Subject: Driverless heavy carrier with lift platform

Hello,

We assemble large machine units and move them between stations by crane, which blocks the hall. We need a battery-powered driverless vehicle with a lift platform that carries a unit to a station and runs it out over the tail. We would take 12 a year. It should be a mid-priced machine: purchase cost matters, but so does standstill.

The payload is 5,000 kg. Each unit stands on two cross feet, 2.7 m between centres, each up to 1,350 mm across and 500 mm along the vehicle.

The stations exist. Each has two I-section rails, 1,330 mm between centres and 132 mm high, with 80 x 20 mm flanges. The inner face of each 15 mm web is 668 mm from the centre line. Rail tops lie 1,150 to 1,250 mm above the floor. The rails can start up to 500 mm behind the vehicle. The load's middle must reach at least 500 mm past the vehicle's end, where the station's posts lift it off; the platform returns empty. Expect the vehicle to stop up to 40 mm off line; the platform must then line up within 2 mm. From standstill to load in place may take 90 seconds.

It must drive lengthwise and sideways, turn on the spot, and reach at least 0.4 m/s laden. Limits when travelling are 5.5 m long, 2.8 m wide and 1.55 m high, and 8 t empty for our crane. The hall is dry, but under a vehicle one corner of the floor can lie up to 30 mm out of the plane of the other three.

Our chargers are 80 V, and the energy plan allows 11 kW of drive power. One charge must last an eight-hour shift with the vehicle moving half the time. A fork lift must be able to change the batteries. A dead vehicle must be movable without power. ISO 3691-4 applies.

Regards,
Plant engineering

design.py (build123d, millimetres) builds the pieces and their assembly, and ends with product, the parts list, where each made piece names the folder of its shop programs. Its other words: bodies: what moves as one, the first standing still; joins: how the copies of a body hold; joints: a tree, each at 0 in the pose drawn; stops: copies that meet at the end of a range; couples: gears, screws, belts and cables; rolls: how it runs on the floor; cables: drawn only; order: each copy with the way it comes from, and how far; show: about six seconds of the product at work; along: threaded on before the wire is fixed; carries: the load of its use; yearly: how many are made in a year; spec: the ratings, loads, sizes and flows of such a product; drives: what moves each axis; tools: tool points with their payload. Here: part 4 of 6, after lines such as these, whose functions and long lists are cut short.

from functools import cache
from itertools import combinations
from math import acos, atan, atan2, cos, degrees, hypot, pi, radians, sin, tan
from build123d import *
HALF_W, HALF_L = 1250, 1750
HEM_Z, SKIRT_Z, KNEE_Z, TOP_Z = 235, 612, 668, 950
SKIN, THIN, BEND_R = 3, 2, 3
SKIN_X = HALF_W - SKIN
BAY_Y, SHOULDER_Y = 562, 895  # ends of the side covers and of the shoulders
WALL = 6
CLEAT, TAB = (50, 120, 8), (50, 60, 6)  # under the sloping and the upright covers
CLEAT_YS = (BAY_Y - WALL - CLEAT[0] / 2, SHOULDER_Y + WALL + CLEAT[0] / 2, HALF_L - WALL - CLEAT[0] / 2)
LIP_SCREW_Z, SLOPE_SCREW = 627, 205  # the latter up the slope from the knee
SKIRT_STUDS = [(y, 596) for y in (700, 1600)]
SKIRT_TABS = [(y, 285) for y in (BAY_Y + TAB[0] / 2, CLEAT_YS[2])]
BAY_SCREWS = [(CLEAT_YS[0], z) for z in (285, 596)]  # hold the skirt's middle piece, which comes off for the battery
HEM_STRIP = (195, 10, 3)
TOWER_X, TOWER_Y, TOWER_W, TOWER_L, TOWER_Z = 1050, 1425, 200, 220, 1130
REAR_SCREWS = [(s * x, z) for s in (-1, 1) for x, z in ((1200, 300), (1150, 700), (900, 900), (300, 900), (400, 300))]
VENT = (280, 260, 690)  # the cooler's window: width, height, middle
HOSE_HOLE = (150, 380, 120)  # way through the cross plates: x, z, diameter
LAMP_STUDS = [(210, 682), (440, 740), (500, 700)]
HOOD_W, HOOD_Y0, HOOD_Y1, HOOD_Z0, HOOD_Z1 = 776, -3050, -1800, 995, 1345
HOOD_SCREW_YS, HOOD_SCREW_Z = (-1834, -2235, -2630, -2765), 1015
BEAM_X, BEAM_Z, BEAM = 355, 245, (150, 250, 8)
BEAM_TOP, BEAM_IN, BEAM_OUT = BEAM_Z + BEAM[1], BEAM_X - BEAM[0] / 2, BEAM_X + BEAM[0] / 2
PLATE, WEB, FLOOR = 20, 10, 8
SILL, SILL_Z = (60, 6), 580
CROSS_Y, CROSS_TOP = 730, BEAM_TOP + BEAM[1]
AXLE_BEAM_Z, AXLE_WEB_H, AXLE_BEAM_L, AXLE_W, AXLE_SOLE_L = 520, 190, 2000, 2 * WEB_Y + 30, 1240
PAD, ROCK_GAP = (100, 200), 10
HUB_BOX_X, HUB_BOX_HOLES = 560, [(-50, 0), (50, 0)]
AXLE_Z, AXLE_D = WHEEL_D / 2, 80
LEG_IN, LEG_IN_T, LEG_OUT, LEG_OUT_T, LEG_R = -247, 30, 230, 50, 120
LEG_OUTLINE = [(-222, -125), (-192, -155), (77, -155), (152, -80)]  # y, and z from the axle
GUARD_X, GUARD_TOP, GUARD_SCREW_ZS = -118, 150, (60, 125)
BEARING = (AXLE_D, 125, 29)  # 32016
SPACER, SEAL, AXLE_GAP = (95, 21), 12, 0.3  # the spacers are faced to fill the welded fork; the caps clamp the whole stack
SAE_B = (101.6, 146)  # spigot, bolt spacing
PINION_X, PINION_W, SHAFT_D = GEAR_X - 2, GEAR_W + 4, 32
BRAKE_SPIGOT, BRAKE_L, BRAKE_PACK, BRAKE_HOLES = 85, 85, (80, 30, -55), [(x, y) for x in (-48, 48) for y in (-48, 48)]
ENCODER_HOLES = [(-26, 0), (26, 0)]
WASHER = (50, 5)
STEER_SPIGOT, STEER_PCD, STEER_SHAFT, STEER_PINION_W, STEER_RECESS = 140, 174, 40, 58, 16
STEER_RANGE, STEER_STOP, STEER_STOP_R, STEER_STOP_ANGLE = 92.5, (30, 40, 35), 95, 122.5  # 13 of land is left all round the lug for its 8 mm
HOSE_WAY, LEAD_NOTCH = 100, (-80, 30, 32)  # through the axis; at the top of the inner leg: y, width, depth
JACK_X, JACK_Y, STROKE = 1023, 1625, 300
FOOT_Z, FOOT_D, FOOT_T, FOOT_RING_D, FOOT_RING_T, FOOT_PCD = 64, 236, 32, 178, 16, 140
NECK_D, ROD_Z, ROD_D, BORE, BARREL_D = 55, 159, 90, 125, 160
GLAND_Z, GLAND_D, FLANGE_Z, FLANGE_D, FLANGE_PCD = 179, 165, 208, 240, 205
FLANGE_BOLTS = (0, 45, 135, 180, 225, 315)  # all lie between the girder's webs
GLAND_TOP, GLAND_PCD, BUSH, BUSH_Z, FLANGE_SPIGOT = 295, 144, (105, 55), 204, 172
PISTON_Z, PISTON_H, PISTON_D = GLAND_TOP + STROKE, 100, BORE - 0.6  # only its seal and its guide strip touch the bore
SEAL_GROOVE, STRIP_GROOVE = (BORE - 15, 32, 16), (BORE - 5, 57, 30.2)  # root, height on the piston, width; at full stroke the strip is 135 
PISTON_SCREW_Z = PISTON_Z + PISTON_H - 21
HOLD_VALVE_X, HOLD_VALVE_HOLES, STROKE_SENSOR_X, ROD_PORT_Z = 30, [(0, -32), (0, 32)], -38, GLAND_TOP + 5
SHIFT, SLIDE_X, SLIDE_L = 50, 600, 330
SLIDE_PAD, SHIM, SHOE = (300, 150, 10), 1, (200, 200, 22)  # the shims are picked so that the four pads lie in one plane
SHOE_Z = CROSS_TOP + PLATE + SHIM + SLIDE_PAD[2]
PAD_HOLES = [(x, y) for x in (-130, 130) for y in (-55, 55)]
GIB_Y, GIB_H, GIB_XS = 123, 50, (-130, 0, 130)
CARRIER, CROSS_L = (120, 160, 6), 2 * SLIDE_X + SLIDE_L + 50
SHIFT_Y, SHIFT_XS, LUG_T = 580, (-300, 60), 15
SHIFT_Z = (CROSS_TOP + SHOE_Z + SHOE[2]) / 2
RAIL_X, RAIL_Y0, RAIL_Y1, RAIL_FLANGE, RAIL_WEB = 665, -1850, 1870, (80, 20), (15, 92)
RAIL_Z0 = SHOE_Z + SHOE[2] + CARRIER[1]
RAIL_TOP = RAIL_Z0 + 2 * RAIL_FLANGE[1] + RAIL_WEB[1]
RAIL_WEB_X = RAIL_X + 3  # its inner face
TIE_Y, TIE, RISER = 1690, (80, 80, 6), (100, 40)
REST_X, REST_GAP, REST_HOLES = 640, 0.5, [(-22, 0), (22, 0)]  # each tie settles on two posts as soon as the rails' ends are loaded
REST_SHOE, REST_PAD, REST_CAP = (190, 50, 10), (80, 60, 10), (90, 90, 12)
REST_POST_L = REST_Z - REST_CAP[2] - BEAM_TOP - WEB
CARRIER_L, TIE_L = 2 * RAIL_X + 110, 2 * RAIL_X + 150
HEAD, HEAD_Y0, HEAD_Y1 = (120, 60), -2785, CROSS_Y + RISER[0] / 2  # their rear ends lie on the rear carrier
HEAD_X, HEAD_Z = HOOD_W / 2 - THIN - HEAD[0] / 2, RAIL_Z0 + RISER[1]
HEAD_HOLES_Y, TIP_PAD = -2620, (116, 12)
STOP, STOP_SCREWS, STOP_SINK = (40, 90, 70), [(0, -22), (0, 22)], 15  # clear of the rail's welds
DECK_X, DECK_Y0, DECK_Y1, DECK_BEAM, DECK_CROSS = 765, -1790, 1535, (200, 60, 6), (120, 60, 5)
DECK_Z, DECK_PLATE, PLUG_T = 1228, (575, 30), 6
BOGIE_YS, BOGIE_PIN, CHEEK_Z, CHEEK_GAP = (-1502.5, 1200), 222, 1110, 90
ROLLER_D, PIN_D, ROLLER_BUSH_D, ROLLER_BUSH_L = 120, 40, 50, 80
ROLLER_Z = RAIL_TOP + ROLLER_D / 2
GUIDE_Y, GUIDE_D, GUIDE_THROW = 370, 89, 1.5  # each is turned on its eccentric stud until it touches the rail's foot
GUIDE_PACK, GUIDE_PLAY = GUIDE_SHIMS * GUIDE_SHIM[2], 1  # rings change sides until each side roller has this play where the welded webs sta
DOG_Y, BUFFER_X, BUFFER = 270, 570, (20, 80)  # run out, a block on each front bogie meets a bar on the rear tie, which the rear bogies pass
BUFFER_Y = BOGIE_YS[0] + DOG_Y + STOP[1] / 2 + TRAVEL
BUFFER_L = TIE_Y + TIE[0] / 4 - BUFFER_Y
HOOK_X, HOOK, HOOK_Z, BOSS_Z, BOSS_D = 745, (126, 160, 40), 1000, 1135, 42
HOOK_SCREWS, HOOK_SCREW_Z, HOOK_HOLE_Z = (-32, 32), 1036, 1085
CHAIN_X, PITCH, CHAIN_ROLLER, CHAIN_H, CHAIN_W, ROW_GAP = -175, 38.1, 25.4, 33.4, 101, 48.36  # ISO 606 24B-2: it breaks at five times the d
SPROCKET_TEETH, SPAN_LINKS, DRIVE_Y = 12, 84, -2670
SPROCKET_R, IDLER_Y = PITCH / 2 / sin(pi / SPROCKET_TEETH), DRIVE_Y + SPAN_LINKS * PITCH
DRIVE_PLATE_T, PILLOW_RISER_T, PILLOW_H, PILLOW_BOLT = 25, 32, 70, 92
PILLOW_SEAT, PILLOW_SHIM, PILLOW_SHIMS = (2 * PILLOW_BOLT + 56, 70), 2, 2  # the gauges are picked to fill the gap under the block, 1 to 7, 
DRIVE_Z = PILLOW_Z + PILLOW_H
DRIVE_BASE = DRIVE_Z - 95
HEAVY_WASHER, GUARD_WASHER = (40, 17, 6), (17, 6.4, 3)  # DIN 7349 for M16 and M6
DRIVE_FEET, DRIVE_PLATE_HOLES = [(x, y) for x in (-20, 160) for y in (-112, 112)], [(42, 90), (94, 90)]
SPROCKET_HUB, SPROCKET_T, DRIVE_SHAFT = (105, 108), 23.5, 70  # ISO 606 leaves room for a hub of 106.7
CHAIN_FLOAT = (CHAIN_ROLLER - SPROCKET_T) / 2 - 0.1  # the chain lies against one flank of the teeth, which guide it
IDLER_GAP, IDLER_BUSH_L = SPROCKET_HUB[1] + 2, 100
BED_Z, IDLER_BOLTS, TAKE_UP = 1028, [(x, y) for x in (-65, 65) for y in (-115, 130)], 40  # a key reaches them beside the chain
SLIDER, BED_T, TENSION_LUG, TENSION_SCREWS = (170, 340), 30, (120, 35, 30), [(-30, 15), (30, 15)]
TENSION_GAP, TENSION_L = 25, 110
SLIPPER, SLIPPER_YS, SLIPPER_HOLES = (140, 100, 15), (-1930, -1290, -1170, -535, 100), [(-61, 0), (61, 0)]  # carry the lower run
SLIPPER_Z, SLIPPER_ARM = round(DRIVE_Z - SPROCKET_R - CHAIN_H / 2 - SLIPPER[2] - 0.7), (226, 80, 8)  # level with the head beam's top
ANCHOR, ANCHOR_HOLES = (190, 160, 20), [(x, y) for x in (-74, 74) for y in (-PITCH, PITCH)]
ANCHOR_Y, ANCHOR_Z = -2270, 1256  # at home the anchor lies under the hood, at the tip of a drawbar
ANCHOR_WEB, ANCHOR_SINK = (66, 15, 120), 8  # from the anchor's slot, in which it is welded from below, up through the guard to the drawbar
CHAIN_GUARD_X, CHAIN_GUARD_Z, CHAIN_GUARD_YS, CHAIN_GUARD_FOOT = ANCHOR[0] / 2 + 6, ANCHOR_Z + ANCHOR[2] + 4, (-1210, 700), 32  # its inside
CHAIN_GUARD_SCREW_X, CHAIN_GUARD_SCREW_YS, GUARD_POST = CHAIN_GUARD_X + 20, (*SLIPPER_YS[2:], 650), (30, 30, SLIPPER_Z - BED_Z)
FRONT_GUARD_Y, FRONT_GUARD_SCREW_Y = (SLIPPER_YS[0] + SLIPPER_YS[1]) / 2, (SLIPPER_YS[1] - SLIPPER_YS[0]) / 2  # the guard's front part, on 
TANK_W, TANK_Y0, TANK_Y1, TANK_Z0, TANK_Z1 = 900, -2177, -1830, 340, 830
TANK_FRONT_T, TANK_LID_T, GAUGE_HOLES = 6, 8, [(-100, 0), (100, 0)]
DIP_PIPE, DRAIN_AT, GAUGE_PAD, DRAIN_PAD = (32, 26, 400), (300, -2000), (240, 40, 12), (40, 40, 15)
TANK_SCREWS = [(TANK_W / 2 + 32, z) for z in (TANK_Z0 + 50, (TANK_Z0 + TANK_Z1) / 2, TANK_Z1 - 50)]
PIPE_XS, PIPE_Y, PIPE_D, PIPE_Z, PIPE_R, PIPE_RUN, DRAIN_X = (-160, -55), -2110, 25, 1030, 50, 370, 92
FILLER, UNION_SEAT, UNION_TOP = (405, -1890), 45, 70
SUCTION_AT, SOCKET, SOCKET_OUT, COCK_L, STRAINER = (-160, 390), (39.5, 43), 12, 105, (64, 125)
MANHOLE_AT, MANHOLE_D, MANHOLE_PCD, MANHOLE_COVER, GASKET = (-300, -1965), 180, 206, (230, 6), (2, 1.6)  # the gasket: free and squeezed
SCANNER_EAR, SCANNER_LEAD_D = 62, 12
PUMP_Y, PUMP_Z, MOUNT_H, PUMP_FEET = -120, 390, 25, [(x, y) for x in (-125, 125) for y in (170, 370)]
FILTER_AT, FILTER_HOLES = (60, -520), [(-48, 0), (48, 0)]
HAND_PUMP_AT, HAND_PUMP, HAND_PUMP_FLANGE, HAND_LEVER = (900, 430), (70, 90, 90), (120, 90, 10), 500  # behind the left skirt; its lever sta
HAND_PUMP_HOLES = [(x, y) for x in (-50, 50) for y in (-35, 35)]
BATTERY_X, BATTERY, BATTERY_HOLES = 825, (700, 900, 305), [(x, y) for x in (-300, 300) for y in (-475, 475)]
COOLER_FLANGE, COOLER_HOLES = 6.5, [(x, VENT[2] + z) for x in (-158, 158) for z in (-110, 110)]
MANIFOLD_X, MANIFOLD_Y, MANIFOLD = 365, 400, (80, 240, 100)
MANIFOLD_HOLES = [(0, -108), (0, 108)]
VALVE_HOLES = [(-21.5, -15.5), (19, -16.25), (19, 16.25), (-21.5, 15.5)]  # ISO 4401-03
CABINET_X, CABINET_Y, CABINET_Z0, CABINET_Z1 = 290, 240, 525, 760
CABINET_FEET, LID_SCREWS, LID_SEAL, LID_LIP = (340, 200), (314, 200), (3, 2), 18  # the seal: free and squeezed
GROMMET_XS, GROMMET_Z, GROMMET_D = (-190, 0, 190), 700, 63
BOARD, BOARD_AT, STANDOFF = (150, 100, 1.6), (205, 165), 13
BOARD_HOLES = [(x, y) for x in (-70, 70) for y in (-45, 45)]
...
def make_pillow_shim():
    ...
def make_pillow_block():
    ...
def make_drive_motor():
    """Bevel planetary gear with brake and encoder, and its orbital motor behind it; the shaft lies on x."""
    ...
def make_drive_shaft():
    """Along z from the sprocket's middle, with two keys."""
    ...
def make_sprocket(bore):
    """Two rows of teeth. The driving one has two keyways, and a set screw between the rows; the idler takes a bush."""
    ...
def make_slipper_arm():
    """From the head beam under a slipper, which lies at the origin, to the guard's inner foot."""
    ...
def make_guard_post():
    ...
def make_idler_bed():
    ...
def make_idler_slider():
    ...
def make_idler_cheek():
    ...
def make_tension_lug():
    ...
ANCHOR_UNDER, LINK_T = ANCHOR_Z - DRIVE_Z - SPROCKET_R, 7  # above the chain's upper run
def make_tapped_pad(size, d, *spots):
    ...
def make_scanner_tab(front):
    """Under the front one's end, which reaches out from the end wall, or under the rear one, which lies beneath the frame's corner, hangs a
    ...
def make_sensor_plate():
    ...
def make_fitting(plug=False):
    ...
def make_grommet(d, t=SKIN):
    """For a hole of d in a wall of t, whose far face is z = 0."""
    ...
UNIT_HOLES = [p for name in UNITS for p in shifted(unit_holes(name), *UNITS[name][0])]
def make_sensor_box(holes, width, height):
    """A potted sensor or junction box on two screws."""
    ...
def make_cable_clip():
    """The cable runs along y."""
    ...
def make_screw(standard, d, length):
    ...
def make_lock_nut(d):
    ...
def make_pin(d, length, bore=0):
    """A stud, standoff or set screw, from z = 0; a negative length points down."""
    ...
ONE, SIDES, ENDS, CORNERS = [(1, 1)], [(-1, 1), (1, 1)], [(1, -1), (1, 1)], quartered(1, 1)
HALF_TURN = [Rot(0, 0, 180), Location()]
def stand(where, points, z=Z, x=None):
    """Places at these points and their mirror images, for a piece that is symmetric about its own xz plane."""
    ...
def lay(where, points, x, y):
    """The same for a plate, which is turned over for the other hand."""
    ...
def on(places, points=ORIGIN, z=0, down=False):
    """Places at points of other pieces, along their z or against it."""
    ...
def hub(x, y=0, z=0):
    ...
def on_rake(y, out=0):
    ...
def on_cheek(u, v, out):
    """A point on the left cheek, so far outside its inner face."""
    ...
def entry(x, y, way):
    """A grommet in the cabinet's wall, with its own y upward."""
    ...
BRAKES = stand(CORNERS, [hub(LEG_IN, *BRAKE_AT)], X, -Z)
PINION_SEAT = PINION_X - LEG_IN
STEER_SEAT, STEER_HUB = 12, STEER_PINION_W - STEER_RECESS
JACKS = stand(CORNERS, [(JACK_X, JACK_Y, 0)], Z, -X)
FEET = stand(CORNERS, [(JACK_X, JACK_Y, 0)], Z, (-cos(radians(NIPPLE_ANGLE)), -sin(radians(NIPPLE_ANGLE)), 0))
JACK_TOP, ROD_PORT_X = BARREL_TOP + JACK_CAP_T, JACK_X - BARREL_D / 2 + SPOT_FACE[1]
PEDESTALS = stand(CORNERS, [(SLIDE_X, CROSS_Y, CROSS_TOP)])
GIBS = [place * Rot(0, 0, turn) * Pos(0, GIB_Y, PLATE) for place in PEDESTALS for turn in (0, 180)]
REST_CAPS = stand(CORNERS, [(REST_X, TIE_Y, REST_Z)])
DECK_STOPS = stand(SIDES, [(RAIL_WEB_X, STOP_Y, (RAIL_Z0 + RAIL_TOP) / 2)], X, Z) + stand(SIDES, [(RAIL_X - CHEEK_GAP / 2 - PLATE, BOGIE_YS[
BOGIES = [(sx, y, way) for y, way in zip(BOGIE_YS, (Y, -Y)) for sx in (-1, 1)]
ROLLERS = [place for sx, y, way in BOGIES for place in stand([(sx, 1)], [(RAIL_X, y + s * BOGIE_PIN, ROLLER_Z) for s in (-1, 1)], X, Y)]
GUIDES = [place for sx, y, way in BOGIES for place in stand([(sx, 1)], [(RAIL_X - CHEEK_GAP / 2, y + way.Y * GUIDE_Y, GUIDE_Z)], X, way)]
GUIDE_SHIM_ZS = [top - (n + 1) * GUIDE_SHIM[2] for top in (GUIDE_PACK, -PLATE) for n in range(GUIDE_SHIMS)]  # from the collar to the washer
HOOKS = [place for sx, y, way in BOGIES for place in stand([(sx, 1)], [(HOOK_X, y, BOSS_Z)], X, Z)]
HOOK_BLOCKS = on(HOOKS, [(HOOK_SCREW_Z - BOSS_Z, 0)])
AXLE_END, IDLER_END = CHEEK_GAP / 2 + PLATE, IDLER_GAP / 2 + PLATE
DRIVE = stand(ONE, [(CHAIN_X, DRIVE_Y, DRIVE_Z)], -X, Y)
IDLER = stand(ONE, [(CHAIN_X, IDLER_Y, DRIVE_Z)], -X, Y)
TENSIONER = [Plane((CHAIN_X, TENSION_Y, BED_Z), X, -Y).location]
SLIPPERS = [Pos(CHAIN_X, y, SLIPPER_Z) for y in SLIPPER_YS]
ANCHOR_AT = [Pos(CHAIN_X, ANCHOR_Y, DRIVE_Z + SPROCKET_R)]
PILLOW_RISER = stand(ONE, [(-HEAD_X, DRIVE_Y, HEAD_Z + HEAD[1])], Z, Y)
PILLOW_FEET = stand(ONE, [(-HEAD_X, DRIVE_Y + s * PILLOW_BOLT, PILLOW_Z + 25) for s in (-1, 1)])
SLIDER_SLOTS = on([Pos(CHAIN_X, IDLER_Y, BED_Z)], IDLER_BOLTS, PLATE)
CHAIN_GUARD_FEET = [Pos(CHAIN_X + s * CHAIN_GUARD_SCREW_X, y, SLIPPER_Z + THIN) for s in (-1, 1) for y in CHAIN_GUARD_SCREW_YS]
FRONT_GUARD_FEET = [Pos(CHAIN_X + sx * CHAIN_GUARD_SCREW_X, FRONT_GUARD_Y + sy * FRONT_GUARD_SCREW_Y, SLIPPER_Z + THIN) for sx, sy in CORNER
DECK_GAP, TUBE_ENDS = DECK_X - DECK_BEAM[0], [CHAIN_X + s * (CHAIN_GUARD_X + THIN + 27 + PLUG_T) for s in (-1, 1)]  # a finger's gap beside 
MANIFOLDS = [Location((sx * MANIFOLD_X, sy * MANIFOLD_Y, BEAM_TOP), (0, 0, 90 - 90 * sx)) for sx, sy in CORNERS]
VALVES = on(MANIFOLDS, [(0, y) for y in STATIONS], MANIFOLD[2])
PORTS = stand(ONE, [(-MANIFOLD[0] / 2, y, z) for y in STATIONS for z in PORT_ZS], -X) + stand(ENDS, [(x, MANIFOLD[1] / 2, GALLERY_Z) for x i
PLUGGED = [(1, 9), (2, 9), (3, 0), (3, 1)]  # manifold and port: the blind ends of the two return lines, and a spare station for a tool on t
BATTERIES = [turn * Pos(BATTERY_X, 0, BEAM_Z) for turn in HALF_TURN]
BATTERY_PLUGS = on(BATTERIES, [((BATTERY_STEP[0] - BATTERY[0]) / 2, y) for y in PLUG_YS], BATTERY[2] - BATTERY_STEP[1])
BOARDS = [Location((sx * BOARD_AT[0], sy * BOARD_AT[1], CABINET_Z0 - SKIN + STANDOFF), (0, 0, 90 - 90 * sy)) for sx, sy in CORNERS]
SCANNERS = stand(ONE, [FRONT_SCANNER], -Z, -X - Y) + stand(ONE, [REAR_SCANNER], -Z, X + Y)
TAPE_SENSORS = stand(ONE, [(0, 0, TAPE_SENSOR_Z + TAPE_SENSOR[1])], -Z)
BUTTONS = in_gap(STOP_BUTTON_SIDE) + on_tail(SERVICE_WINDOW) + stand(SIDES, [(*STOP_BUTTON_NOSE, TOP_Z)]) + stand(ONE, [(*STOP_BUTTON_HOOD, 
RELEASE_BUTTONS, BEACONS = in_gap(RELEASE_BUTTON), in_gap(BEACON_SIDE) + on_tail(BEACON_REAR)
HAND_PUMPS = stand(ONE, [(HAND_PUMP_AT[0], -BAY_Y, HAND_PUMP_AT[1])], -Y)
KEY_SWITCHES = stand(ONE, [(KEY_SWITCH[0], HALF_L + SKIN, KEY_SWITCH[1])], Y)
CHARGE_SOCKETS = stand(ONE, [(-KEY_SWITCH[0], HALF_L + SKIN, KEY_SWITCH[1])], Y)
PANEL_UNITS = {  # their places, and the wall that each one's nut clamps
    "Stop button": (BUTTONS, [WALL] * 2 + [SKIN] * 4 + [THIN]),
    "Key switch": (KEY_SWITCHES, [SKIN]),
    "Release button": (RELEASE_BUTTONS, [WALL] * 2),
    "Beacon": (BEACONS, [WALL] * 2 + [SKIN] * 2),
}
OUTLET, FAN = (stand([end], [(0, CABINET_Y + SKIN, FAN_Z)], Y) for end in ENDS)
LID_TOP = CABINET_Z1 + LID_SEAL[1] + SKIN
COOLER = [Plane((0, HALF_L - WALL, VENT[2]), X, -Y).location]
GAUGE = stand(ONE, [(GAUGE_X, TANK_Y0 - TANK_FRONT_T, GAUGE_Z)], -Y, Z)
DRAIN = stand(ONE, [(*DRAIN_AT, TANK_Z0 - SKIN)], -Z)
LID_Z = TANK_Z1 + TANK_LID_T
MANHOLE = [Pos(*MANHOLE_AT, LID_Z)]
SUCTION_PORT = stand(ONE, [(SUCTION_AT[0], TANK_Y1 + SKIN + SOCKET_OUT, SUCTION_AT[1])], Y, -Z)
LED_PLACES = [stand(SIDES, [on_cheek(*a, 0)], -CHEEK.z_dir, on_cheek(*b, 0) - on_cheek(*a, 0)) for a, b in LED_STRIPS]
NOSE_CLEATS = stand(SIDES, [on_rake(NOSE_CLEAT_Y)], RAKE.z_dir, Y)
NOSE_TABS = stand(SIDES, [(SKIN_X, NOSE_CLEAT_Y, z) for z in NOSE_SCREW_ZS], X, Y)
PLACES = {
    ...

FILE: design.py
    "Brake washer": on(BRAKES, z=PINION_SEAT + PINION_W),
    "Brake pinion screw": on(BRAKES, z=PINION_SEAT + PINION_W + WASHER[1]),
    "Brake screw": on(BRAKES, BRAKE_HOLES, -14, True),
    "Wheel encoder": on(BRAKES, z=-BRAKE_L, down=True),
    "Encoder screw": on(BRAKES, ENCODER_HOLES, -BRAKE_L - 4, True),
    "Guard": lay(CORNERS, [hub((LEG_IN + GUARD_X) / 2)], Y, Z),
    "Guard back": lay(CORNERS, [hub(GUARD_X + SKIN / 2)], Y, Z),
    "Guard screw": [p for s in CORNERS for y, way in ((LEG_OUTLINE[0][0] - SKIN, -Y), (LEG_OUTLINE[-1][0] + SKIN, Y)) for p in stand([s], [hub(LEG_IN + LEG_IN_T / 2, y, z) for z in GUARD_SCREW_ZS], way)],
    # jacks
    "Barrel": JACKS,
    "Jack flange": JACKS,
    "Jack cap": JACKS,
    "Gland": JACKS,
    "Rod bush": on(JACKS, z=BUSH_Z),
    "Rod seal": on(JACKS, z=BUSH_Z - SEAL),
    "Wiper": on(JACKS, z=GLAND_Z),
    "Gland ring": on(JACKS, z=GLAND_TOP - 18),
    "Gland screw": on(JACKS, circle_of(GLAND_PCD, 6), GLAND_Z + 11, True),
    "Rod": JACKS,
    "Rod ring": on(JACKS, z=PISTON_Z + 7),
    "Piston": JACKS,
    "Piston seal": on(JACKS, z=PISTON_Z + SEAL_GROOVE[1] + 0.25),
    "Guide strip": on(JACKS, z=PISTON_Z + STRIP_GROOVE[1] + 0.1),
    "Piston screw": on(JACKS, z=PISTON_SCREW_Z),
    "Foot stud": FEET,
    "Stud screw": on(FEET, z=FOOT_Z + FOOT_T + 20, down=True),
    "Foot lid": FEET,
    "Foot ring": FEET,
    "Foot": FEET,
    "Foot screw": on(FEET, circle_of(FOOT_PCD, 6), FOOT_Z + 13, True),
    "Grease nipple": [f * Location((FOOT_RING_D / 2, 0, FOOT_Z + FOOT_T + FOOT_RING_T / 2), (0, 90, 0)) for f in FEET],
    "Jack fitting": stand(CORNERS, [(ROD_PORT_X, JACK_Y, ROD_PORT_Z)], -X),
    "Jack bolt": on(JACKS, circle_of(FLANGE_PCD, FLANGE_BOLTS), FLANGE_Z, True),
    "Holding valve": on(JACKS, [(HOLD_VALVE_X, 0)], JACK_TOP),
    "Holding valve screw": on(JACKS, shifted(HOLD_VALVE_HOLES, HOLD_VALVE_X, 0), JACK_TOP + 45),
    "Stroke sensor": on(JACKS, [(STROKE_SENSOR_X, 0)], JACK_TOP),
    # side shift and rail frame
    "Slide pad": on(PEDESTALS, z=PLATE + SHIM),
    "Slide shim": on(PEDESTALS, z=PLATE),
    "Pad screw": on(PEDESTALS, PAD_HOLES, PLATE + SHIM + SLIDE_PAD[2] - 0.54),
    "Rest shim": REST_CAPS,
    "Rest pad": on(REST_CAPS, z=SHIM),
    "Rest screw": on(REST_CAPS, REST_HOLES, SHIM + REST_PAD[2] - 0.54),
    "Gib": GIBS,
    "Gib screw": on(GIBS, [(x, 0) for x in GIB_XS], GIB_H),
    "Shift cylinder": stand(ENDS, [(SHIFT_XS[0], SHIFT_Y, SHIFT_Z)]),
    "Shift rod": stand(ENDS, [(SHIFT_XS[0], SHIFT_Y, SHIFT_Z)]),
    "Fixed eye bolt": stand(ENDS, [(SHIFT_XS[0], SHIFT_Y, SHIFT_Z + EYE_W / 2)]),
    "Fixed eye nut": stand(ENDS, [(SHIFT_XS[0], SHIFT_Y, CROSS_TOP)], -Z),
    "Rod eye bolt": stand(ENDS, [(SHIFT_XS[1], SHIFT_Y, SHOE_Z + SHOE[2])]),
    "Rod eye nut": stand(ENDS, [(SHIFT_XS[1], SHIFT_Y, SHIFT_Z - EYE_W / 2)], -Z),
    "Carrier": stand(ENDS, [(0, CROSS_Y, RAIL_Z0 - CARRIER[1] / 2)]),
    "Carrier plug": stand(CORNERS, [(CARRIER_L / 2, CROSS_Y, RAIL_Z0 - CARRIER[1] / 2)], X),
    "Shoe": stand(CORNERS, [(SLIDE_X, CROSS_Y, SHOE_Z + SHOE[2] / 2)]),
    "Moving lug": lay(ENDS, [(SHIFT_XS[1], SHIFT_Y, SHOE_Z + SHOE[2] - LUG_T / 2)], X, Y),
    "Tie": stand(ENDS, [(0, TIE_Y, RAIL_Z0 - TIE[1] / 2)]),
    "Tie plug": stand(CORNERS, [(TIE_L / 2, TIE_Y, RAIL_Z0 - TIE[1] / 2)], X),
    "Rest shoe": stand(CORNERS, [(REST_X, TIE_Y, RAIL_Z0 - TIE[1] - REST_SHOE[2] / 2)]),
    "Rail foot": stand(SIDES, [(RAIL_X, (RAIL_Y0 + RAIL_Y1) / 2, RAIL_Z0 + RAIL_FLANGE[1] / 2)], Z, Y),
    "Rail web": lay(SIDES, [(RAIL_WEB_X + RAIL_WEB[0] / 2, (RAIL_Y0 + RAIL_Y1) / 2, (RAIL_Z0 + RAIL_TOP) / 2)], Y, Z),
    "Rail head": stand(SIDES, [(RAIL_X, (RAIL_Y0 + RAIL_Y1) / 2, RAIL_TOP - RAIL_FLANGE[1])], Z, Y),
    "Riser": stand(SIDES, [(HEAD_X, y, RAIL_Z0 + RISER[1] / 2) for y in (-TIE_Y, -CROSS_Y, CROSS_Y)]),
    "Head beam": stand(SIDES, [(HEAD_X, (HEAD_Y0 + HEAD_Y1) / 2, HEAD_Z + HEAD[1] / 2)], Z, Y),
    "Tip pad": [Pos(HEAD_X, HEAD_Y0 + TIP_PAD[0] / 2, HEAD_Z - TIP_PAD[1])],
    "Drive plate": [Pos(0, DRIVE_Y, DRIVE_BASE - DRIVE_PLATE_T)],
    "Pillow riser": PILLOW_RISER,
    "Idler bed": [Pos(0, IDLER_Y, BED_Z)],
    "Tension lug": TENSIONER,
    "Slipper arm": on(SLIPPERS, z=-SLIPPER_ARM[2]),
    "Guard post": [Pos(CHAIN_X + CHAIN_GUARD_SCREW_X, CHAIN_GUARD_SCREW_YS[-1], BED_Z)],
    "Buffer bar": stand(SIDES, [(BUFFER_X, BUFFER_Y + BUFFER_L / 2, RAIL_Z0 + BUFFER[1] / 2)], Z, Y),
    "Deck stop": DECK_STOPS,
    "Stop screw": on(DECK_STOPS, STOP_SCREWS, STOP_SINK - STOP[0], True),
    # chain drive
    "Deck motor": [Pos(0, DRIVE_Y, DRIVE_Z)],
    "Deck shaft": DRIVE,
    "Deck motor bolt": on([Pos(0, DRIVE_Y, DRIVE_BASE)], DRIVE_FEET, 20),
    "Drive sprocket": DRIVE,
    "Sprocket set screw": [DRIVE[0] * Location((0, DRIVE_SHAFT / 2 + 15.99, 0), (-90, 0, 0))],
    "Pillow block": lay(ONE, [(-HEAD_X, DRIVE_Y, DRIVE_Z)], Y, Z),
    "Pillow ring": on(DRIVE, z=HEAD_X + CHAIN_X - 28),
    "Pillow shim": [place for n in range(PILLOW_SHIMS) for place in on(PILLOW_RISER, z=PILLOW_RISER_T + n * PILLOW_SHIM)],
    "Pillow washer": PILLOW_FEET,
    "Pillow screw": on(PILLOW_FEET, z=HEAVY_WASHER[2]),
    "Idler slider": [Pos(CHAIN_X, IDLER_Y, BED_Z)],
    "Idler cheek": lay(ONE, [(CHAIN_X + s * (IDLER_GAP + PLATE) / 2, IDLER_Y, DRIVE_Z) for s in (-1, 1)], Y, Z),
    "Idler sprocket": IDLER,
    "Idler bush": on(IDLER, z=-IDLER_BUSH_L / 2),
    "Idler pin": on(IDLER, z=IDLER_END),
    "Idler washer": on(IDLER, z=-IDLER_END, down=True),
    "Idler screw": on(IDLER, z=-IDLER_END - WASHER[1], down=True),
    "Slider washer": SLIDER_SLOTS,
    "Slider screw": on(SLIDER_SLOTS, z=HEAVY_WASHER[2]),
    "Tension screw": on(TENSIONER, TENSION_SCREWS, TENSION_L - TENSION_GAP),
    "Tension nut": on(TENSIONER, TENSION_SCREWS, TENSION_LUG[2]),
    "Chain": lay(ONE, [(CHAIN_X + CHAIN_FLOAT, DRIVE_Y, DRIVE_Z)], Y, Z),
    "Slipper": SLIPPERS,
    "Slipper sleeve": on(SLIPPERS, SLIPPER_HOLES),
    "Slipper screw": on(SLIPPERS, SLIPPER_HOLES, SLIPPER[2]),
    "Chain guard": [Pos(CHAIN_X, 0, 0)],
    "Chain guard mirrored": [Pos(CHAIN_X, 0, 0)],
    "Chain guard end": lay(ONE, [(CHAIN_X, CHAIN_GUARD_YS[1] + THIN / 2, 0)], X, Z),
    "Chain guard washer": CHAIN_GUARD_FEET,
    "Chain guard screw": on(CHAIN_GUARD_FEET, z=GUARD_WASHER[2]),
    "Front guard": [Pos(CHAIN_X, FRONT_GUARD_Y, 0) * turn for turn in HALF_TURN],
    "Front guard washer": FRONT_GUARD_FEET,
    "Front guard screw": on(FRONT_GUARD_FEET, z=GUARD_WASHER[2]),
    # deck
    "Deck beam": stand(SIDES, [(DECK_X - DECK_BEAM[0] / 2, (DECK_Y0 + DECK_Y1) / 2, DECK_Z + DECK_BEAM[1] / 2)], Z, Y),
    "Deck plug": [p for y, way in ((DECK_Y0, -Y), (DECK_Y1, Y)) for p in stand(SIDES, [(DECK_X - DECK_BEAM[0] / 2, y - way.Y * PLUG_T, DECK_Z + DECK_BEAM[1] / 2)], way)],
    "Deck plate": [Pos(0, y, DECK_Z + DECK_BEAM[1]) for y in BOGIE_YS],
    "Rear cross tube": [Pos(0, BOGIE_YS[1], DECK_Z + DECK_CROSS[1] / 2)],
    "Short cross tube": [Pos((TUBE_ENDS[0] - DECK_GAP) / 2, BOGIE_YS[0], DECK_Z + DECK_CROSS[1] / 2)],
    "Long cross tube": [Pos((TUBE_ENDS[1] + DECK_GAP) / 2, BOGIE_YS[0], DECK_Z + DECK_CROSS[1] / 2)],
    "Cross tube plug": [p for x, way in zip(TUBE_ENDS, (X, -X)) for p in stand(ONE, [(x, BOGIE_YS[0], DECK_Z + DECK_CROSS[1] / 2)], way)],
    "Drawbar": [Pos(CHAIN_X, ANCHOR_Y, DECK_Z + DECK_BEAM[1])],
    "Anchor web": stand(ONE, [(CHAIN_X, ANCHOR_Y, ANCHOR_Z + ANCHOR_SINK + ANCHOR_WEB[0] / 2)], Y, Z),
    "Chain anchor": on(ANCHOR_AT, z=ANCHOR_UNDER),
    "Attachment link": ANCHOR_AT,
    "Anchor screw": on(ANCHOR_AT, ANCHOR_HOLES, ANCHOR_UNDER - LINK_T, True),
    "Outer cheek": [p for sx, y, way in BOGIES for p in lay([(sx, 1)], [(RAIL_X + (CHEEK_GAP + PLATE) / 2, y, ROLLER_Z)], way, Z)],

    "Inner cheek": [p for sx, y, way in BOGIES for p in lay([(sx, 1)], [(RAIL_X - (CHEEK_GAP + PLATE) / 2, y, ROLLER_Z)], way, Z)],
    "Hook boss": on(HOOKS, z=RAIL_X + AXLE_END - HOOK_X),
    "Hook plate": HOOKS,
    "Hook block": HOOK_BLOCKS,
    "Hook screw": on(HOOK_BLOCKS, [(0, y) for y in HOOK_SCREWS], HOOK[2] - 16),
    "Roller": ROLLERS,
    "Roller bush": on(ROLLERS, z=-ROLLER_BUSH_L / 2),
    "Roller pin": on(ROLLERS, z=AXLE_END),
    "Pin washer": on(ROLLERS, z=-AXLE_END, down=True),
    "Pin screw": on(ROLLERS, z=-AXLE_END - WASHER[1], down=True),
    "Guide stud": GUIDES,
    "Guide roller": GUIDES,
    "Guide shim": [place * Pos(-GUIDE_THROW, 0, z) for place in GUIDES for z in GUIDE_SHIM_ZS],
    "Guide washer": on(GUIDES, [(-GUIDE_THROW, 0)], -PLATE - GUIDE_PACK, True),
    "Guide screw": on(GUIDES, [(-GUIDE_THROW, 0)], -PLATE - GUIDE_PACK - WASHER[1], True),
    # hydraulics
    "Tank trough": [Location()],
    "Tank front": lay(ONE, [(0, TANK_Y0, 0)], X, Z),
    "Tank end": lay(SIDES, [(0, 0, (TANK_Z0 + TANK_Z1) / 2)], X, Y),
    "Tank lid": [Pos(0, 0, TANK_Z1)],
    "Suction socket": SUCTION_PORT,
    "Suction cock": SUCTION_PORT,
    "Strainer": on(SUCTION_PORT, z=-SOCKET[1], down=True),
    "Manhole gasket": on(MANHOLE, z=(GASKET[1] - GASKET[0]) / 2),
    "Manhole cover": on(MANHOLE, z=GASKET[1]),
    "Manhole screw": on(MANHOLE, circle_of(MANHOLE_PCD, 6), GASKET[1] + MANHOLE_COVER[1]),
    "Dip pipe": [Pos(x, PIPE_Y, TANK_Z1) for x in (*PIPE_XS, DRAIN_X)],
    "Gauge pad": on(GAUGE, z=-TANK_FRONT_T, down=True),
    "Drain pad": DRAIN,
    "Drain plug": on(DRAIN, z=DRAIN_PAD[2]),
    "Tank screw": stand(SIDES, [(x, -HALF_L - SKIN, z) for x, z in TANK_SCREWS], -Y),
    "Level gauge": GAUGE,
    "Gauge screw": on(GAUGE, GAUGE_HOLES, 22),
    "Filler": [Pos(*FILLER, LID_Z)],
    "Tank union": [Pos(x, PIPE_Y, LID_Z) for x in (*PIPE_XS, DRAIN_X)],
    "Return pipe": [Pos(x, PIPE_Y, LID_Z + UNION_SEAT) for x in PIPE_XS],
    "Rubber mount": on([Pos(0, PUMP_Y, BEAM_Z)], PUMP_FEET),
    "Pump motor": [Pos(0, PUMP_Y, PUMP_Z)],
    "Pump motor screw": on([Pos(0, PUMP_Y, BEAM_Z)], PUMP_FEET, MOUNT_H + 12),
    "Pump": [Pos(0, PUMP_Y, PUMP_Z)],
    "Pump screw": stand(SIDES, [(SAE_B[1] / 2, PUMP_Y - 16, PUMP_Z)], -Y),
    "Oil filter": [Pos(*FILTER_AT, BEAM_Z)],
    "Filter screw": on([Pos(*FILTER_AT, BEAM_Z)], FILTER_HOLES, 8),
    "Hand pump": HAND_PUMPS,
    "Hand pump screw": on(HAND_PUMPS, HAND_PUMP_HOLES, HAND_PUMP_FLANGE[2]),
    "Oil cooler": COOLER,
    "Cooler screw": on(COOLER, shifted(COOLER_HOLES, 0, -VENT[2]), COOLER_FLANGE),
    "Manifold": MANIFOLDS,
    "Port fitting": [manifold * port for k, manifold in enumerate(MANIFOLDS) for n, port in enumerate(PORTS) if (k, n) not in PLUGGED],
    "Port plug": [MANIFOLDS[k] * PORTS[n] for k, n in PLUGGED],
    "Manifold screw": on(MANIFOLDS, MANIFOLD_HOLES, MANIFOLD[2]),
    "Valve": VALVES,
    "Valve screw": on(VALVES, VALVE_HOLES, 22),
    # electrics
    "Battery": BATTERIES,
    "Battery screw": on(BATTERIES, BATTERY_HOLES, 8),
    "Battery plug": BATTERY_PLUGS,
    "Cabinet tray": [Location()],
    "Cabinet side": HALF_TURN,
    "Cabinet lid": [Pos(0, 0, LID_TOP - SKIN)],
    "Lid seal": [Pos(0, 0, LID_TOP - SKIN)],
    "Unit nut": on([Location()], UNIT_HOLES, CABINET_Z0 - SKIN, True),
    "Lid nut": stand(CORNERS, [(*LID_SCREWS, CABINET_Z1 - SKIN)], -Z),
    "Fan nut": on(OUTLET + FAN, FAN_HOLES, -SKIN, True),
    "Cabinet fan": FAN,
    "Fan screw": on(FAN, FAN_HOLES, FAN_SIZE[2]),
    "Outlet filter": OUTLET,
    "Outlet screw": on(OUTLET, FAN_HOLES, FAN_SIZE[2] - 20),
    "Cabinet screw": stand(CORNERS, [(*CABINET_FEET, BEAM_TOP + SKIN)]),
    "Lid screw": stand(CORNERS, [(*LID_SCREWS, LID_TOP)]),
    "Grommet": [entry(sx * GROMMET_XS[2], sy * CABINET_Y, Y * sy) for sx, sy in CORNERS],
    "Signal grommet": [entry(0, -CABINET_Y, -Y)],
    "Motor grommet": [entry(0, CABINET_Y, Y)],
    "Battery grommet": [entry(sx * CABINET_X, 0, X * sx) for sx, _ in SIDES],
    "Standoff": on(BOARDS, BOARD_HOLES, -STANDOFF),
    "Driver board": BOARDS,
    "Board screw": on(BOARDS, BOARD_HOLES, BOARD[2]),
    "Inverter": [Pos(*UNITS["Inverter"][0], CABINET_Z0)],
    "Contactor": [Pos(*UNITS["Contactor"][0], CABINET_Z0)],
    "Main fuse": [Pos(*UNITS["Main fuse"][0], CABINET_Z0)],
    "Precharge unit": [Pos(*UNITS["Precharge unit"][0], CABINET_Z0)],
    "Converter": [Pos(*UNITS["Converter"][0], CABINET_Z0)],
    "Vehicle controller": [Pos(*UNITS["Vehicle controller"][0], CABINET_Z0)],
    "Safety controller": [Pos(*UNITS["Safety controller"][0], CABINET_Z0)],
    "Unit screw": on([Location()], UNIT_HOLES, CABINET_Z0 + UNIT_FOOT),
    "Scanner": SCANNERS,
    "Scanner screw": on(SCANNERS, [(0, s * SCANNER_EAR) for s in (-1, 1)], 5),
    "Tape sensor": TAPE_SENSORS,
    "Tape sensor screw": on(TAPE_SENSORS, TAPE_SENSOR_HOLES, TAPE_SENSOR[1]),
    "Stop button": BUTTONS,
    "Release button": RELEASE_BUTTONS,
    "Beacon": BEACONS,
    "Key switch": KEY_SWITCHES,
    "Charge socket": CHARGE_SOCKETS,
    "Socket nut": on(CHARGE_SOCKETS, z=-SKIN, down=True),
    "Button nut": [nut for places, walls in PANEL_UNITS.values() for place, t in zip(places, walls) for nut in on([place], z=-t, down=True)],
    # covers
    "Skirt": lay(CORNERS, [(HALF_W - SKIN / 2, 0, 0)], Y, Z),
    "Bay skirt": lay(SIDES, [(HALF_W - SKIN / 2, 0, 0)], Y, Z),
    "Hem strip": stand(CORNERS, [(HALF_W + HEM_STRIP[2] / 2, BAY_Y + HEM_STRIP[0] / 2, HEM_Z + 2)], X, Y),
    "Skirt stud": stand(CORNERS, [(HALF_W, y, z) for y, z in SKIRT_STUDS + SKIRT_TABS], -X),
    "Skirt nut": stand(CORNERS, [(SKIN_X - SILL[1], y, z) for y, z in SKIRT_STUDS + SKIRT_TABS], -X),
    "Bay skirt screw": stand(CORNERS, [(HALF_W, y, z) for y, z in BAY_SCREWS], X),
    "Side cover": HALF_TURN,
    "Shoulder": HALF_TURN,
    "Shoulder mirrored": HALF_TURN[::-1],
    "Tower wall": lay(CORNERS, [(TOWER_X + (TOWER_W - THIN) / 2, TOWER_Y, 0)], Y, Z),
    "Tower end": lay(CORNERS, [(TOWER_X, TOWER_Y + s * (TOWER_L - THIN) / 2, 0) for s in (-1, 1)], X, Z),
    "Tower cap": stand(CORNERS, [(TOWER_X, TOWER_Y, 0)]),
    "Lip screw": stand(CORNERS, [(HALF_W, y, LIP_SCREW_Z) for y in CLEAT_YS], X),
    "Slope screw": stand(CORNERS, [on_rake(y, SKIN) for y in CLEAT_YS], RAKE.z_dir, Y),
    "Rear cover": lay(ONE, [(0, HALF_L + SKIN / 2, 0)], X, Z),
    "Rear screw": stand(ONE, [(x, HALF_L + SKIN, z) for x, z in REAR_SCREWS], Y),
    "Nose": [Location()],
    "Nose roof": [Location()],
    "Brow": [FOREHEAD.location],
    "Chin": [Pos(0, 0, HEM_Z)],
    "Black panel": [FRONT.offset(SKIN).location],
    "Lamp lens": lay(SIDES, [on_cheek(0, 0, 1.5 * SKIN)], CHEEK.x_dir, Z),
    "Chevron": lay(SIDES, [on_cheek(0, 0, 1.5 * SKIN)], CHEEK.x_dir, Z),
    "Lamp back": lay(SIDES, [on_cheek(0, 0, -THIN / 2)], CHEEK.x_dir, Z),
    "Short LED strip": LED_PLACES[0],
    "Long LED strip": LED_PLACES[1],
    "Lamp stud": stand(SIDES, [on_cheek(*p, SKIN) for p in LAMP_STUDS], CHEEK.z_dir, Z),
    "Lamp nut": stand(SIDES, [on_cheek(*p, -THIN) for p in LAMP_STUDS], CHEEK.z_dir, Z),
    "Insert": lay(SIDES, [on_cheek(0, 0, SKIN + THIN / 2)], CHEEK.x_dir, Z),
    "Nose screw": on(NOSE_CLEATS + NOSE_TABS, z=SKIN),
    "Hood": [Location()],
    "Hood front": lay(ONE, [(0, HOOD_Y0 + THIN / 2, 0)], X, Z),
    "Hood screw": stand(SIDES, [(HOOD_W / 2, y, HOOD_SCREW_Z) for y in HOOD_SCREW_YS], X),
}

if __name__ == "__main__":
    assembly = Compound(children=[
        *[place * make_floor() for place in PLACES["Floor"]],  # Floor
        *[place * make_main_beam() for place in PLACES["Main beam"]],  # Main beam
        *[place * make_pivot_plate() for place in PLACES["Pivot plate"]],  # Pivot plate
        *[place * make_jack_beam_sole() for place in PLACES["Jack beam sole"]],  # Jack beam sole
        *[place * make_jack_beam_web() for place in PLACES["Jack beam web"]],  # Jack beam web
        *[place * make_jack_beam_top() for place in PLACES["Jack beam top"]],  # Jack beam top
        *[place * make_tow_eye() for place in PLACES["Tow eye"]],  # Tow eye
        *[place * make_box_bar(BEAM, CROSS_L) for place in PLACES["Cross beam"]],  # Cross beam
        *[place * make_plug(BEAM) for place in PLACES["Cross beam plug"]],  # Cross beam plug
        *[place * make_pedestal() for place in PLACES["Pedestal"]],  # Pedestal
        *[place * make_shift_lug() for place in PLACES["Fixed lug"]],  # Fixed lug
        *[place * make_flat(*PAD[::-1], AXLE_BEAM_Z - BEAM_TOP) for place in PLACES["Axle packer"]],  # Axle packer
        *[place * make_flat(*PAD[::-1], AXLE_BEAM_Z - BEAM_TOP - ROCK_GAP) for place in PLACES["Rock stop"]],  # Rock stop
        *[place * make_box_bar(TIE, REST_POST_L) for place in PLACES["Rest post"]],  # Rest post
        *[place * make_tapped_pad(REST_CAP, 8, *REST_HOLES) for place in PLACES["Rest cap"]],  # Rest cap
        *[place * make_battery_guide() for place in PLACES["Battery guide"]],  # Battery guide
        *[place * make_box_bar(TIE, SENSOR_POST_L) for place in PLACES["Sensor post"]],  # Sensor post
        *[place * make_sensor_plate() for place in PLACES["Sensor plate"]],  # Sensor plate
        *[place * make_scanner_tab(True) for place in PLACES["Scanner tab"]],  # Scanner tab
        *[place * make_scanner_tab(False) for place in PLACES["Rear scanner tab"]],  # Rear scanner tab
        *[place * make_bay_wall() for place in PLACES["Bay wall"]],  # Bay wall
        *[place * make_end_wall() for place in PLACES["End wall"]],  # End wall
        *[place * make_sill() for place in PLACES["Sill"]],  # Sill
        *[place * make_shoulder_wall(True) for place in PLACES["Front shoulder wall"]],  # Front shoulder wall
        *[place * make_shoulder_wall() for place in PLACES["Rear shoulder wall"]],  # Rear shoulder wall
        *[place * make_cleat(CLEAT, 6) for place in PLACES["Cleat"]],  # Cleat
        *[place * make_cleat(CLEAT, 6) for place in PLACES["Nose cleat"]],  # Nose cleat
        *[place * make_cleat(TAB, 6) for place in PLACES["Nose tab"]],  # Nose tab
        *[place * make_cleat(TAB, 7.5) for place in PLACES["Skirt tab"]],  # Skirt tab
        *[place * make_cleat(TAB, 6) for place in PLACES["Bay tab"]],  # Bay tab
        *[place * make_grommet(HOSE_HOLE[2], PLATE) for place in PLACES["Pivot plate grommet"]],  # Pivot plate grommet
        *[place * make_grommet(HOSE_HOLE[2], WEB) for place in PLACES["Web grommet"]],  # Web grommet
        *[place * make_grommet(HOSE_HOLE[2], WALL) for place in PLACES["Wall grommet"]],  # Wall grommet
        *[place * make_flat(AXLE_SOLE_L, AXLE_W, PLATE) for place in PLACES["Axle sole"]],  # Axle sole
        *[place * make_steering_plate() for place in PLACES["Steering plate"]],  # Steering plate
        *[place * make_steering_plate_mirrored() for place in PLACES["Steering plate mirrored"]],  # Steering plate mirrored
        *[place * make_axle_web() for place in PLACES["Axle web"]],  # Axle web
        *[place * make_axle_top() for place in PLACES["Axle top"]],  # Axle top
        *[place * make_pivot_boss() for place in PLACES["Pivot boss"]],  # Pivot boss
        *[place * make_pivot_bush() for place in PLACES["Pivot bush"]],  # Pivot bush
        *[place * make_pivot_pin() for place in PLACES["Pivot pin"]],  # Pivot pin
        *[place * make_screw("ISO4762", 10, 30) for place in PLACES["Pivot screw"]],  # Pivot screw
        *[place * make_flat(*STEER_STOP) for place in PLACES["Steer stop"]],  # Steer stop
        *[place * make_read_head() for place in PLACES["Read head"]],  # Read head
        *[place * make_screw("ISO4762", 5, 30) for place in PLACES["Read head screw"]],  # Read head screw
        *[place * make_sensor_box((2 * HUB_BOX_HOLES[1][0], 5), 50, 18) for place in PLACES["Junction box"]],  # Junction box
        *[place * make_screw("ISO4762", 5, 25) for place in PLACES["Junction screw"]],  # Junction screw
        *[place * make_cable_clip() for place in PLACES["Cable clip"]],  # Cable clip
        *[place * make_screw("ISO4762", 5, 10) for place in PLACES["Clip screw"]],  # Clip screw
        *[place * make_grommet(HOSE_WAY, WEB) for place in PLACES["Axle grommet"]],  # Axle grommet
        *[place * make_fork_plate() for place in PLACES["Fork plate"]],  # Fork plate
        *[place * make_inner_leg() for place in PLACES["Inner leg"]],  # Inner leg
        *[place * make_outer_leg() for place in PLACES["Outer leg"]],  # Outer leg
        *[place * make_flat(*STEER_STOP) for place in PLACES["Steer lug"]],  # Steer lug
        *[place * make_rotary_union(True) for place in PLACES["Union rotor"]],  # Union rotor
        *[place * make_rotary_union(False) for place in PLACES["Union housing"]],  # Union housing
        *[place * make_screw("ISO4762", 8, 25) for place in PLACES["Union screw"]],  # Union screw
        *[place * make_steer_scale() for place in PLACES["Steer scale"]],  # Steer scale
        *[place * make_screw("ISO4762", 5, 16) for place in PLACES["Scale screw"]],  # Scale screw
        *[place * make_slewing_ring(True) for place in PLACES["Slewing gear ring"]],  # Slewing gear ring
        *[place * make_slewing_ring(False) for place in PLACES["Slewing inner ring"]],  # Slewing inner ring
        *[place * make_screw("ISO4762", 16, 45) for place in PLACES["Fork bolt"]],  # Fork bolt
        *[place * make_screw("ISO4762", 16, 45) for place in PLACES["Ring bolt"]],  # Ring bolt
        *[place * make_steering_motor() for place in PLACES["Steering motor"]],  # Steering motor
        *[place * make_keyed_shaft(STEER_SHAFT, 100, STEER_SEAT, STEER_HUB) for place in PLACES["Steering shaft"]],  # Steering shaft
        *[place * make_steer_pinion() for place in PLACES["Steer pinion"]],  # Steer pinion
        *[place * make_end_washer() for place in PLACES["Steer washer"]],  # Steer washer
        *[place * make_screw("ISO4762", 10, 25) for place in PLACES["Steer pinion screw"]],  # Steer pinion screw
        *[place * make_screw("ISO4762", 12, 35) for place in PLACES["Steering motor screw"]],  # Steering motor screw
        *[place * make_hub_sleeve() for place in PLACES["Hub sleeve"]],  # Hub sleeve
        *[place * make_hub_disc() for place in PLACES["Hub disc"]],  # Hub disc
        *[place * make_rim() for place in PLACES["Rim"]],  # Rim
        *[place * make_gear_flange() for place in PLACES["Gear flange"]],  # Gear flange
        *[place * make_tyre() for place in PLACES["Tyre"]],  # Tyre
        *[place * make_bearing(False) for place in PLACES["Bearing cup"]],  # Bearing cup
        *[place * make_bearing(True) for place in PLACES["Bearing cone"]],  # Bearing cone
        *[place * make_lip_seal(BEARING[1] + 0.4, SPACER[0] - 1.2, SEAL) for place in PLACES["Hub seal"]],  # Hub seal
        *[place * make_ring(SPACER[0], AXLE_D + 0.1, SPACER[1], 1.5) for place in PLACES["Axle spacer"]],  # Axle spacer
        *[place * make_cone_spacer() for place in PLACES["Cone spacer"]],  # Cone spacer
        *[place * make_wheel_gear() for place in PLACES["Wheel gear"]],  # Wheel gear
        *[place * make_screw("ISO4762", 12, 55) for place in PLACES["Gear screw"]],  # Gear screw
        *[place * make_axle() for place in PLACES["Axle"]],  # Axle
        *[place * make_axle_cap() for place in PLACES["Axle cap"]],  # Axle cap
        *[place * make_screw("ISO4762", 16, 40) for place in PLACES["Cap screw"]],  # Cap screw
        *[place * make_wheel_motor() for place in PLACES["Wheel motor"]],  # Wheel motor
        *[place * make_keyed_shaft(SHAFT_D, 80, PINION_SEAT, PINION_W) for place in PLACES["Motor shaft"]],  # Motor shaft
        *[place * make_wheel_pinion() for place in PLACES["Drive pinion"]],  # Drive pinion
        *[place * make_end_washer() for place in PLACES["Drive washer"]],  # Drive washer
        *[place * make_screw("ISO4762", 10, 25) for place in PLACES["Drive pinion screw"]],  # Drive pinion screw
        *[place * make_screw("ISO4762", 12, 45) for place in PLACES["Motor screw"]],  # Motor screw
        *[place * make_brake() for place in PLACES["Brake"]],  # Brake
        *[place * make_brake_shaft() for place in PLACES["Brake shaft"]],  # Brake shaft
        *[place * make_wheel_pinion() for place in PLACES["Brake pinion"]],  # Brake pinion
        *[place * make_end_washer() for place in PLACES["Brake washer"]],  # Brake washer
        *[place * make_screw("ISO4762", 10, 25) for place in PLACES["Brake pinion screw"]],  # Brake pinion screw
        *[place * make_screw("ISO4762", 10, 35) for place in PLACES["Brake screw"]],  # Brake screw
        *[place * make_wheel_encoder() for place in PLACES["Wheel encoder"]],  # Wheel encoder
        *[place * make_screw("ISO4762", 4, 12) for place in PLACES["Encoder screw"]],  # Encoder screw
        *[place * make_guard() for place in PLACES["Guard"]],  # Guard
        *[place * make_guard_back() for place in PLACES["Guard back"]],  # Guard back
        *[place * make_screw("ISO4762", 8, 16) for place in PLACES["Guard screw"]],  # Guard screw
        *[place * make_barrel() for place in PLACES["Barrel"]],  # Barrel
        *[place * make_jack_flange() for place in PLACES["Jack flange"]],  # Jack flange
        *[place * make_jack_cap() for place in PLACES["Jack cap"]],  # Jack cap
        *[place * make_gland() for place in PLACES["Gland"]],  # Gland
        *[place * make_ring(BUSH[0] + 0.09, ROD_D + 0.08, BUSH[1], 1) for place in PLACES["Rod bush"]],  # Rod bush
        *[place * make_ring(BUSH[0] - 2, ROD_D - 2.2, SEAL, 1.5) for place in PLACES["Rod seal"]],  # Rod seal
        *[place * make_ring(ROD_D + 10.3, ROD_D - 1.4, 7, 1) for place in PLACES["Wiper"]],  # Wiper
        *[place * make_o_ring(122, 3.5) for place in PLACES["Gland ring"]],  # Gland ring
        *[place * make_screw("ISO4762", 10, 35) for place in PLACES["Gland screw"]],  # Gland screw
        *[place * make_rod() for place in PLACES["Rod"]],  # Rod
        *[place * make_o_ring(45, 3) for place in PLACES["Rod ring"]],  # Rod ring
        *[place * make_piston() for place in PLACES["Piston"]],  # Piston
        *[place * make_ring(BORE + 2.6, SEAL_GROOVE[0], SEAL_GROOVE[2] - 0.5, 2) for place in PLACES["Piston seal"]],  # Piston seal
        *[place * make_ring(BORE - 0.08, STRIP_GROOVE[0], STRIP_GROOVE[2] - 0.2) for place in PLACES["Guide strip"]],  # Guide strip
        *[place * make_screw("ISO4762", 20, 100) for place in PLACES["Piston screw"]],  # Piston screw
        *[place * make_foot_stud() for place in PLACES["Foot stud"]],  # Foot stud
        *[place * make_screw("ISO4762", 16, 80) for place in PLACES["Stud screw"]],  # Stud screw
        *[place * make_foot_lid() for place in PLACES["Foot lid"]],  # Foot lid
        *[place * make_foot_ring() for place in PLACES["Foot ring"]],  # Foot ring
        *[place * make_foot() for place in PLACES["Foot"]],  # Foot
        *[place * make_screw("ISO4762", 10, 50) for place in PLACES["Foot screw"]],  # Foot screw
        *[place * make_grease_nipple() for place in PLACES["Grease nipple"]],  # Grease nipple
        *[place * make_fitting() for place in PLACES["Jack fitting"]],  # Jack fitting
        *[place * make_screw("ISO4762", 16, 60) for place in PLACES["Jack bolt"]],  # Jack bolt
        *[place * make_holding_valve() for place in PLACES["Holding valve"]],  # Holding valve
        *[place * make_screw("ISO4762", 8, 60) for place in PLACES["Holding valve screw"]],  # Holding valve screw
        *[place * make_stroke_sensor() for place in PLACES["Stroke sensor"]],  # Stroke sensor
        *[place * make_wear_plate(SLIDE_PAD, *PAD_HOLES) for place in PLACES["Slide pad"]],  # Slide pad
        *[place * make_shim(SLIDE_PAD, *PAD_HOLES) for place in PLACES["Slide shim"]],  # Slide shim
        *[place * make_screw("ISO10642", 8, 25) for place in PLACES["Pad screw"]],  # Pad screw
        *[place * make_shim(REST_PAD, *REST_HOLES) for place in PLACES["Rest shim"]],  # Rest shim
        *[place * make_wear_plate(REST_PAD, *REST_HOLES) for place in PLACES["Rest pad"]],  # Rest pad
        *[place * make_screw("ISO10642", 8, 25) for place in PLACES["Rest screw"]],  # Rest screw
        *[place * make_gib() for place in PLACES["Gib"]],  # Gib

        *[place * make_screw("ISO4762", 12, 70) for place in PLACES["Gib screw"]],  # Gib screw
        *[place * make_shift_cylinder() for place in PLACES["Shift cylinder"]],  # Shift cylinder
        *[place * make_shift_rod() for place in PLACES["Shift rod"]],  # Shift rod
        *[place * make_screw("ISO4762", 20, 70) for place in PLACES["Fixed eye bolt"]],  # Fixed eye bolt
        *[place * make_lock_nut(20) for place in PLACES["Fixed eye nut"]],  # Fixed eye nut
        *[place * make_screw("ISO4762", 20, 70) for place in PLACES["Rod eye bolt"]],  # Rod eye bolt
        *[place * make_lock_nut(20) for place in PLACES["Rod eye nut"]],  # Rod eye nut
        *[place * make_box_bar(CARRIER, CARRIER_L) for place in PLACES["Carrier"]],  # Carrier
        *[place * make_plug(CARRIER) for place in PLACES["Carrier plug"]],  # Carrier plug
        *[place * make_flat(*SHOE) for place in PLACES["Shoe"]],  # Shoe
        *[place * make_shift_lug() for place in PLACES["Moving lug"]],  # Moving lug
        *[place * make_box_bar(TIE, TIE_L) for place in PLACES["Tie"]],  # Tie
        *[place * make_plug(TIE) for place in PLACES["Tie plug"]],  # Tie plug
        *[place * make_flat(*REST_SHOE) for place in PLACES["Rest shoe"]],  # Rest shoe
        *[place * make_flat(RAIL_Y1 - RAIL_Y0, *RAIL_FLANGE) for place in PLACES["Rail foot"]],  # Rail foot
        *[place * make_rail_web() for place in PLACES["Rail web"]],  # Rail web
        *[place * make_rail_head() for place in PLACES["Rail head"]],  # Rail head
        *[place * make_flat(HEAD[0] - 20, *RISER) for place in PLACES["Riser"]],  # Riser
        *[place * make_head_beam() for place in PLACES["Head beam"]],  # Head beam
        *[place * make_pin(*TIP_PAD) for place in PLACES["Tip pad"]],  # Tip pad
        *[place * make_drive_plate() for place in PLACES["Drive plate"]],  # Drive plate
        *[place * make_pillow_riser() for place in PLACES["Pillow riser"]],  # Pillow riser
        *[place * make_idler_bed() for place in PLACES["Idler bed"]],  # Idler bed
        *[place * make_tension_lug() for place in PLACES["Tension lug"]],  # Tension lug
        *[place * make_slipper_arm() for place in PLACES["Slipper arm"]],  # Slipper arm
        *[place * make_guard_post() for place in PLACES["Guard post"]],  # Guard post
        *[place * make_flat(BUFFER_L, *BUFFER) for place in PLACES["Buffer bar"]],  # Buffer bar
        *[place * make_deck_stop() for place in PLACES["Deck stop"]],  # Deck stop
        *[place * make_screw("ISO4762", 16, 40) for place in PLACES["Stop screw"]],  # Stop screw
        *[place * make_drive_motor() for place in PLACES["Deck motor"]],  # Deck motor
        *[place * make_drive_shaft() for place in PLACES["Deck shaft"]],  # Deck shaft
        *[place * make_screw("ISO4762", 16, 45) for place in PLACES["Deck motor bolt"]],  # Deck motor bolt
        *[place * make_sprocket(DRIVE_SHAFT) for place in PLACES["Drive sprocket"]],  # Drive sprocket
        *[place * make_pin(10, -16) for place in PLACES["Sprocket set screw"]],  # Sprocket set screw
        *[place * make_pillow_block() for place in PLACES["Pillow block"]],  # Pillow block
        *[place * make_ring(83.9, 60, 56, 1) for place in PLACES["Pillow ring"]],  # Pillow ring
        *[place * make_pillow_shim() for place in PLACES["Pillow shim"]],  # Pillow shim
        *[place * make_ring(*HEAVY_WASHER) for place in PLACES["Pillow washer"]],  # Pillow washer
        *[place * make_screw("ISO4762", 16, 60) for place in PLACES["Pillow screw"]],  # Pillow screw
        *[place * make_idler_slider() for place in PLACES["Idler slider"]],  # Idler slider
        *[place * make_idler_cheek() for place in PLACES["Idler cheek"]],  # Idler cheek
        *[place * make_sprocket(ROLLER_BUSH_D) for place in PLACES["Idler sprocket"]],  # Idler sprocket
        *[place * make_ring(ROLLER_BUSH_D + 0.04, PIN_D + 0.04, IDLER_BUSH_L) for place in PLACES["Idler bush"]],  # Idler bush
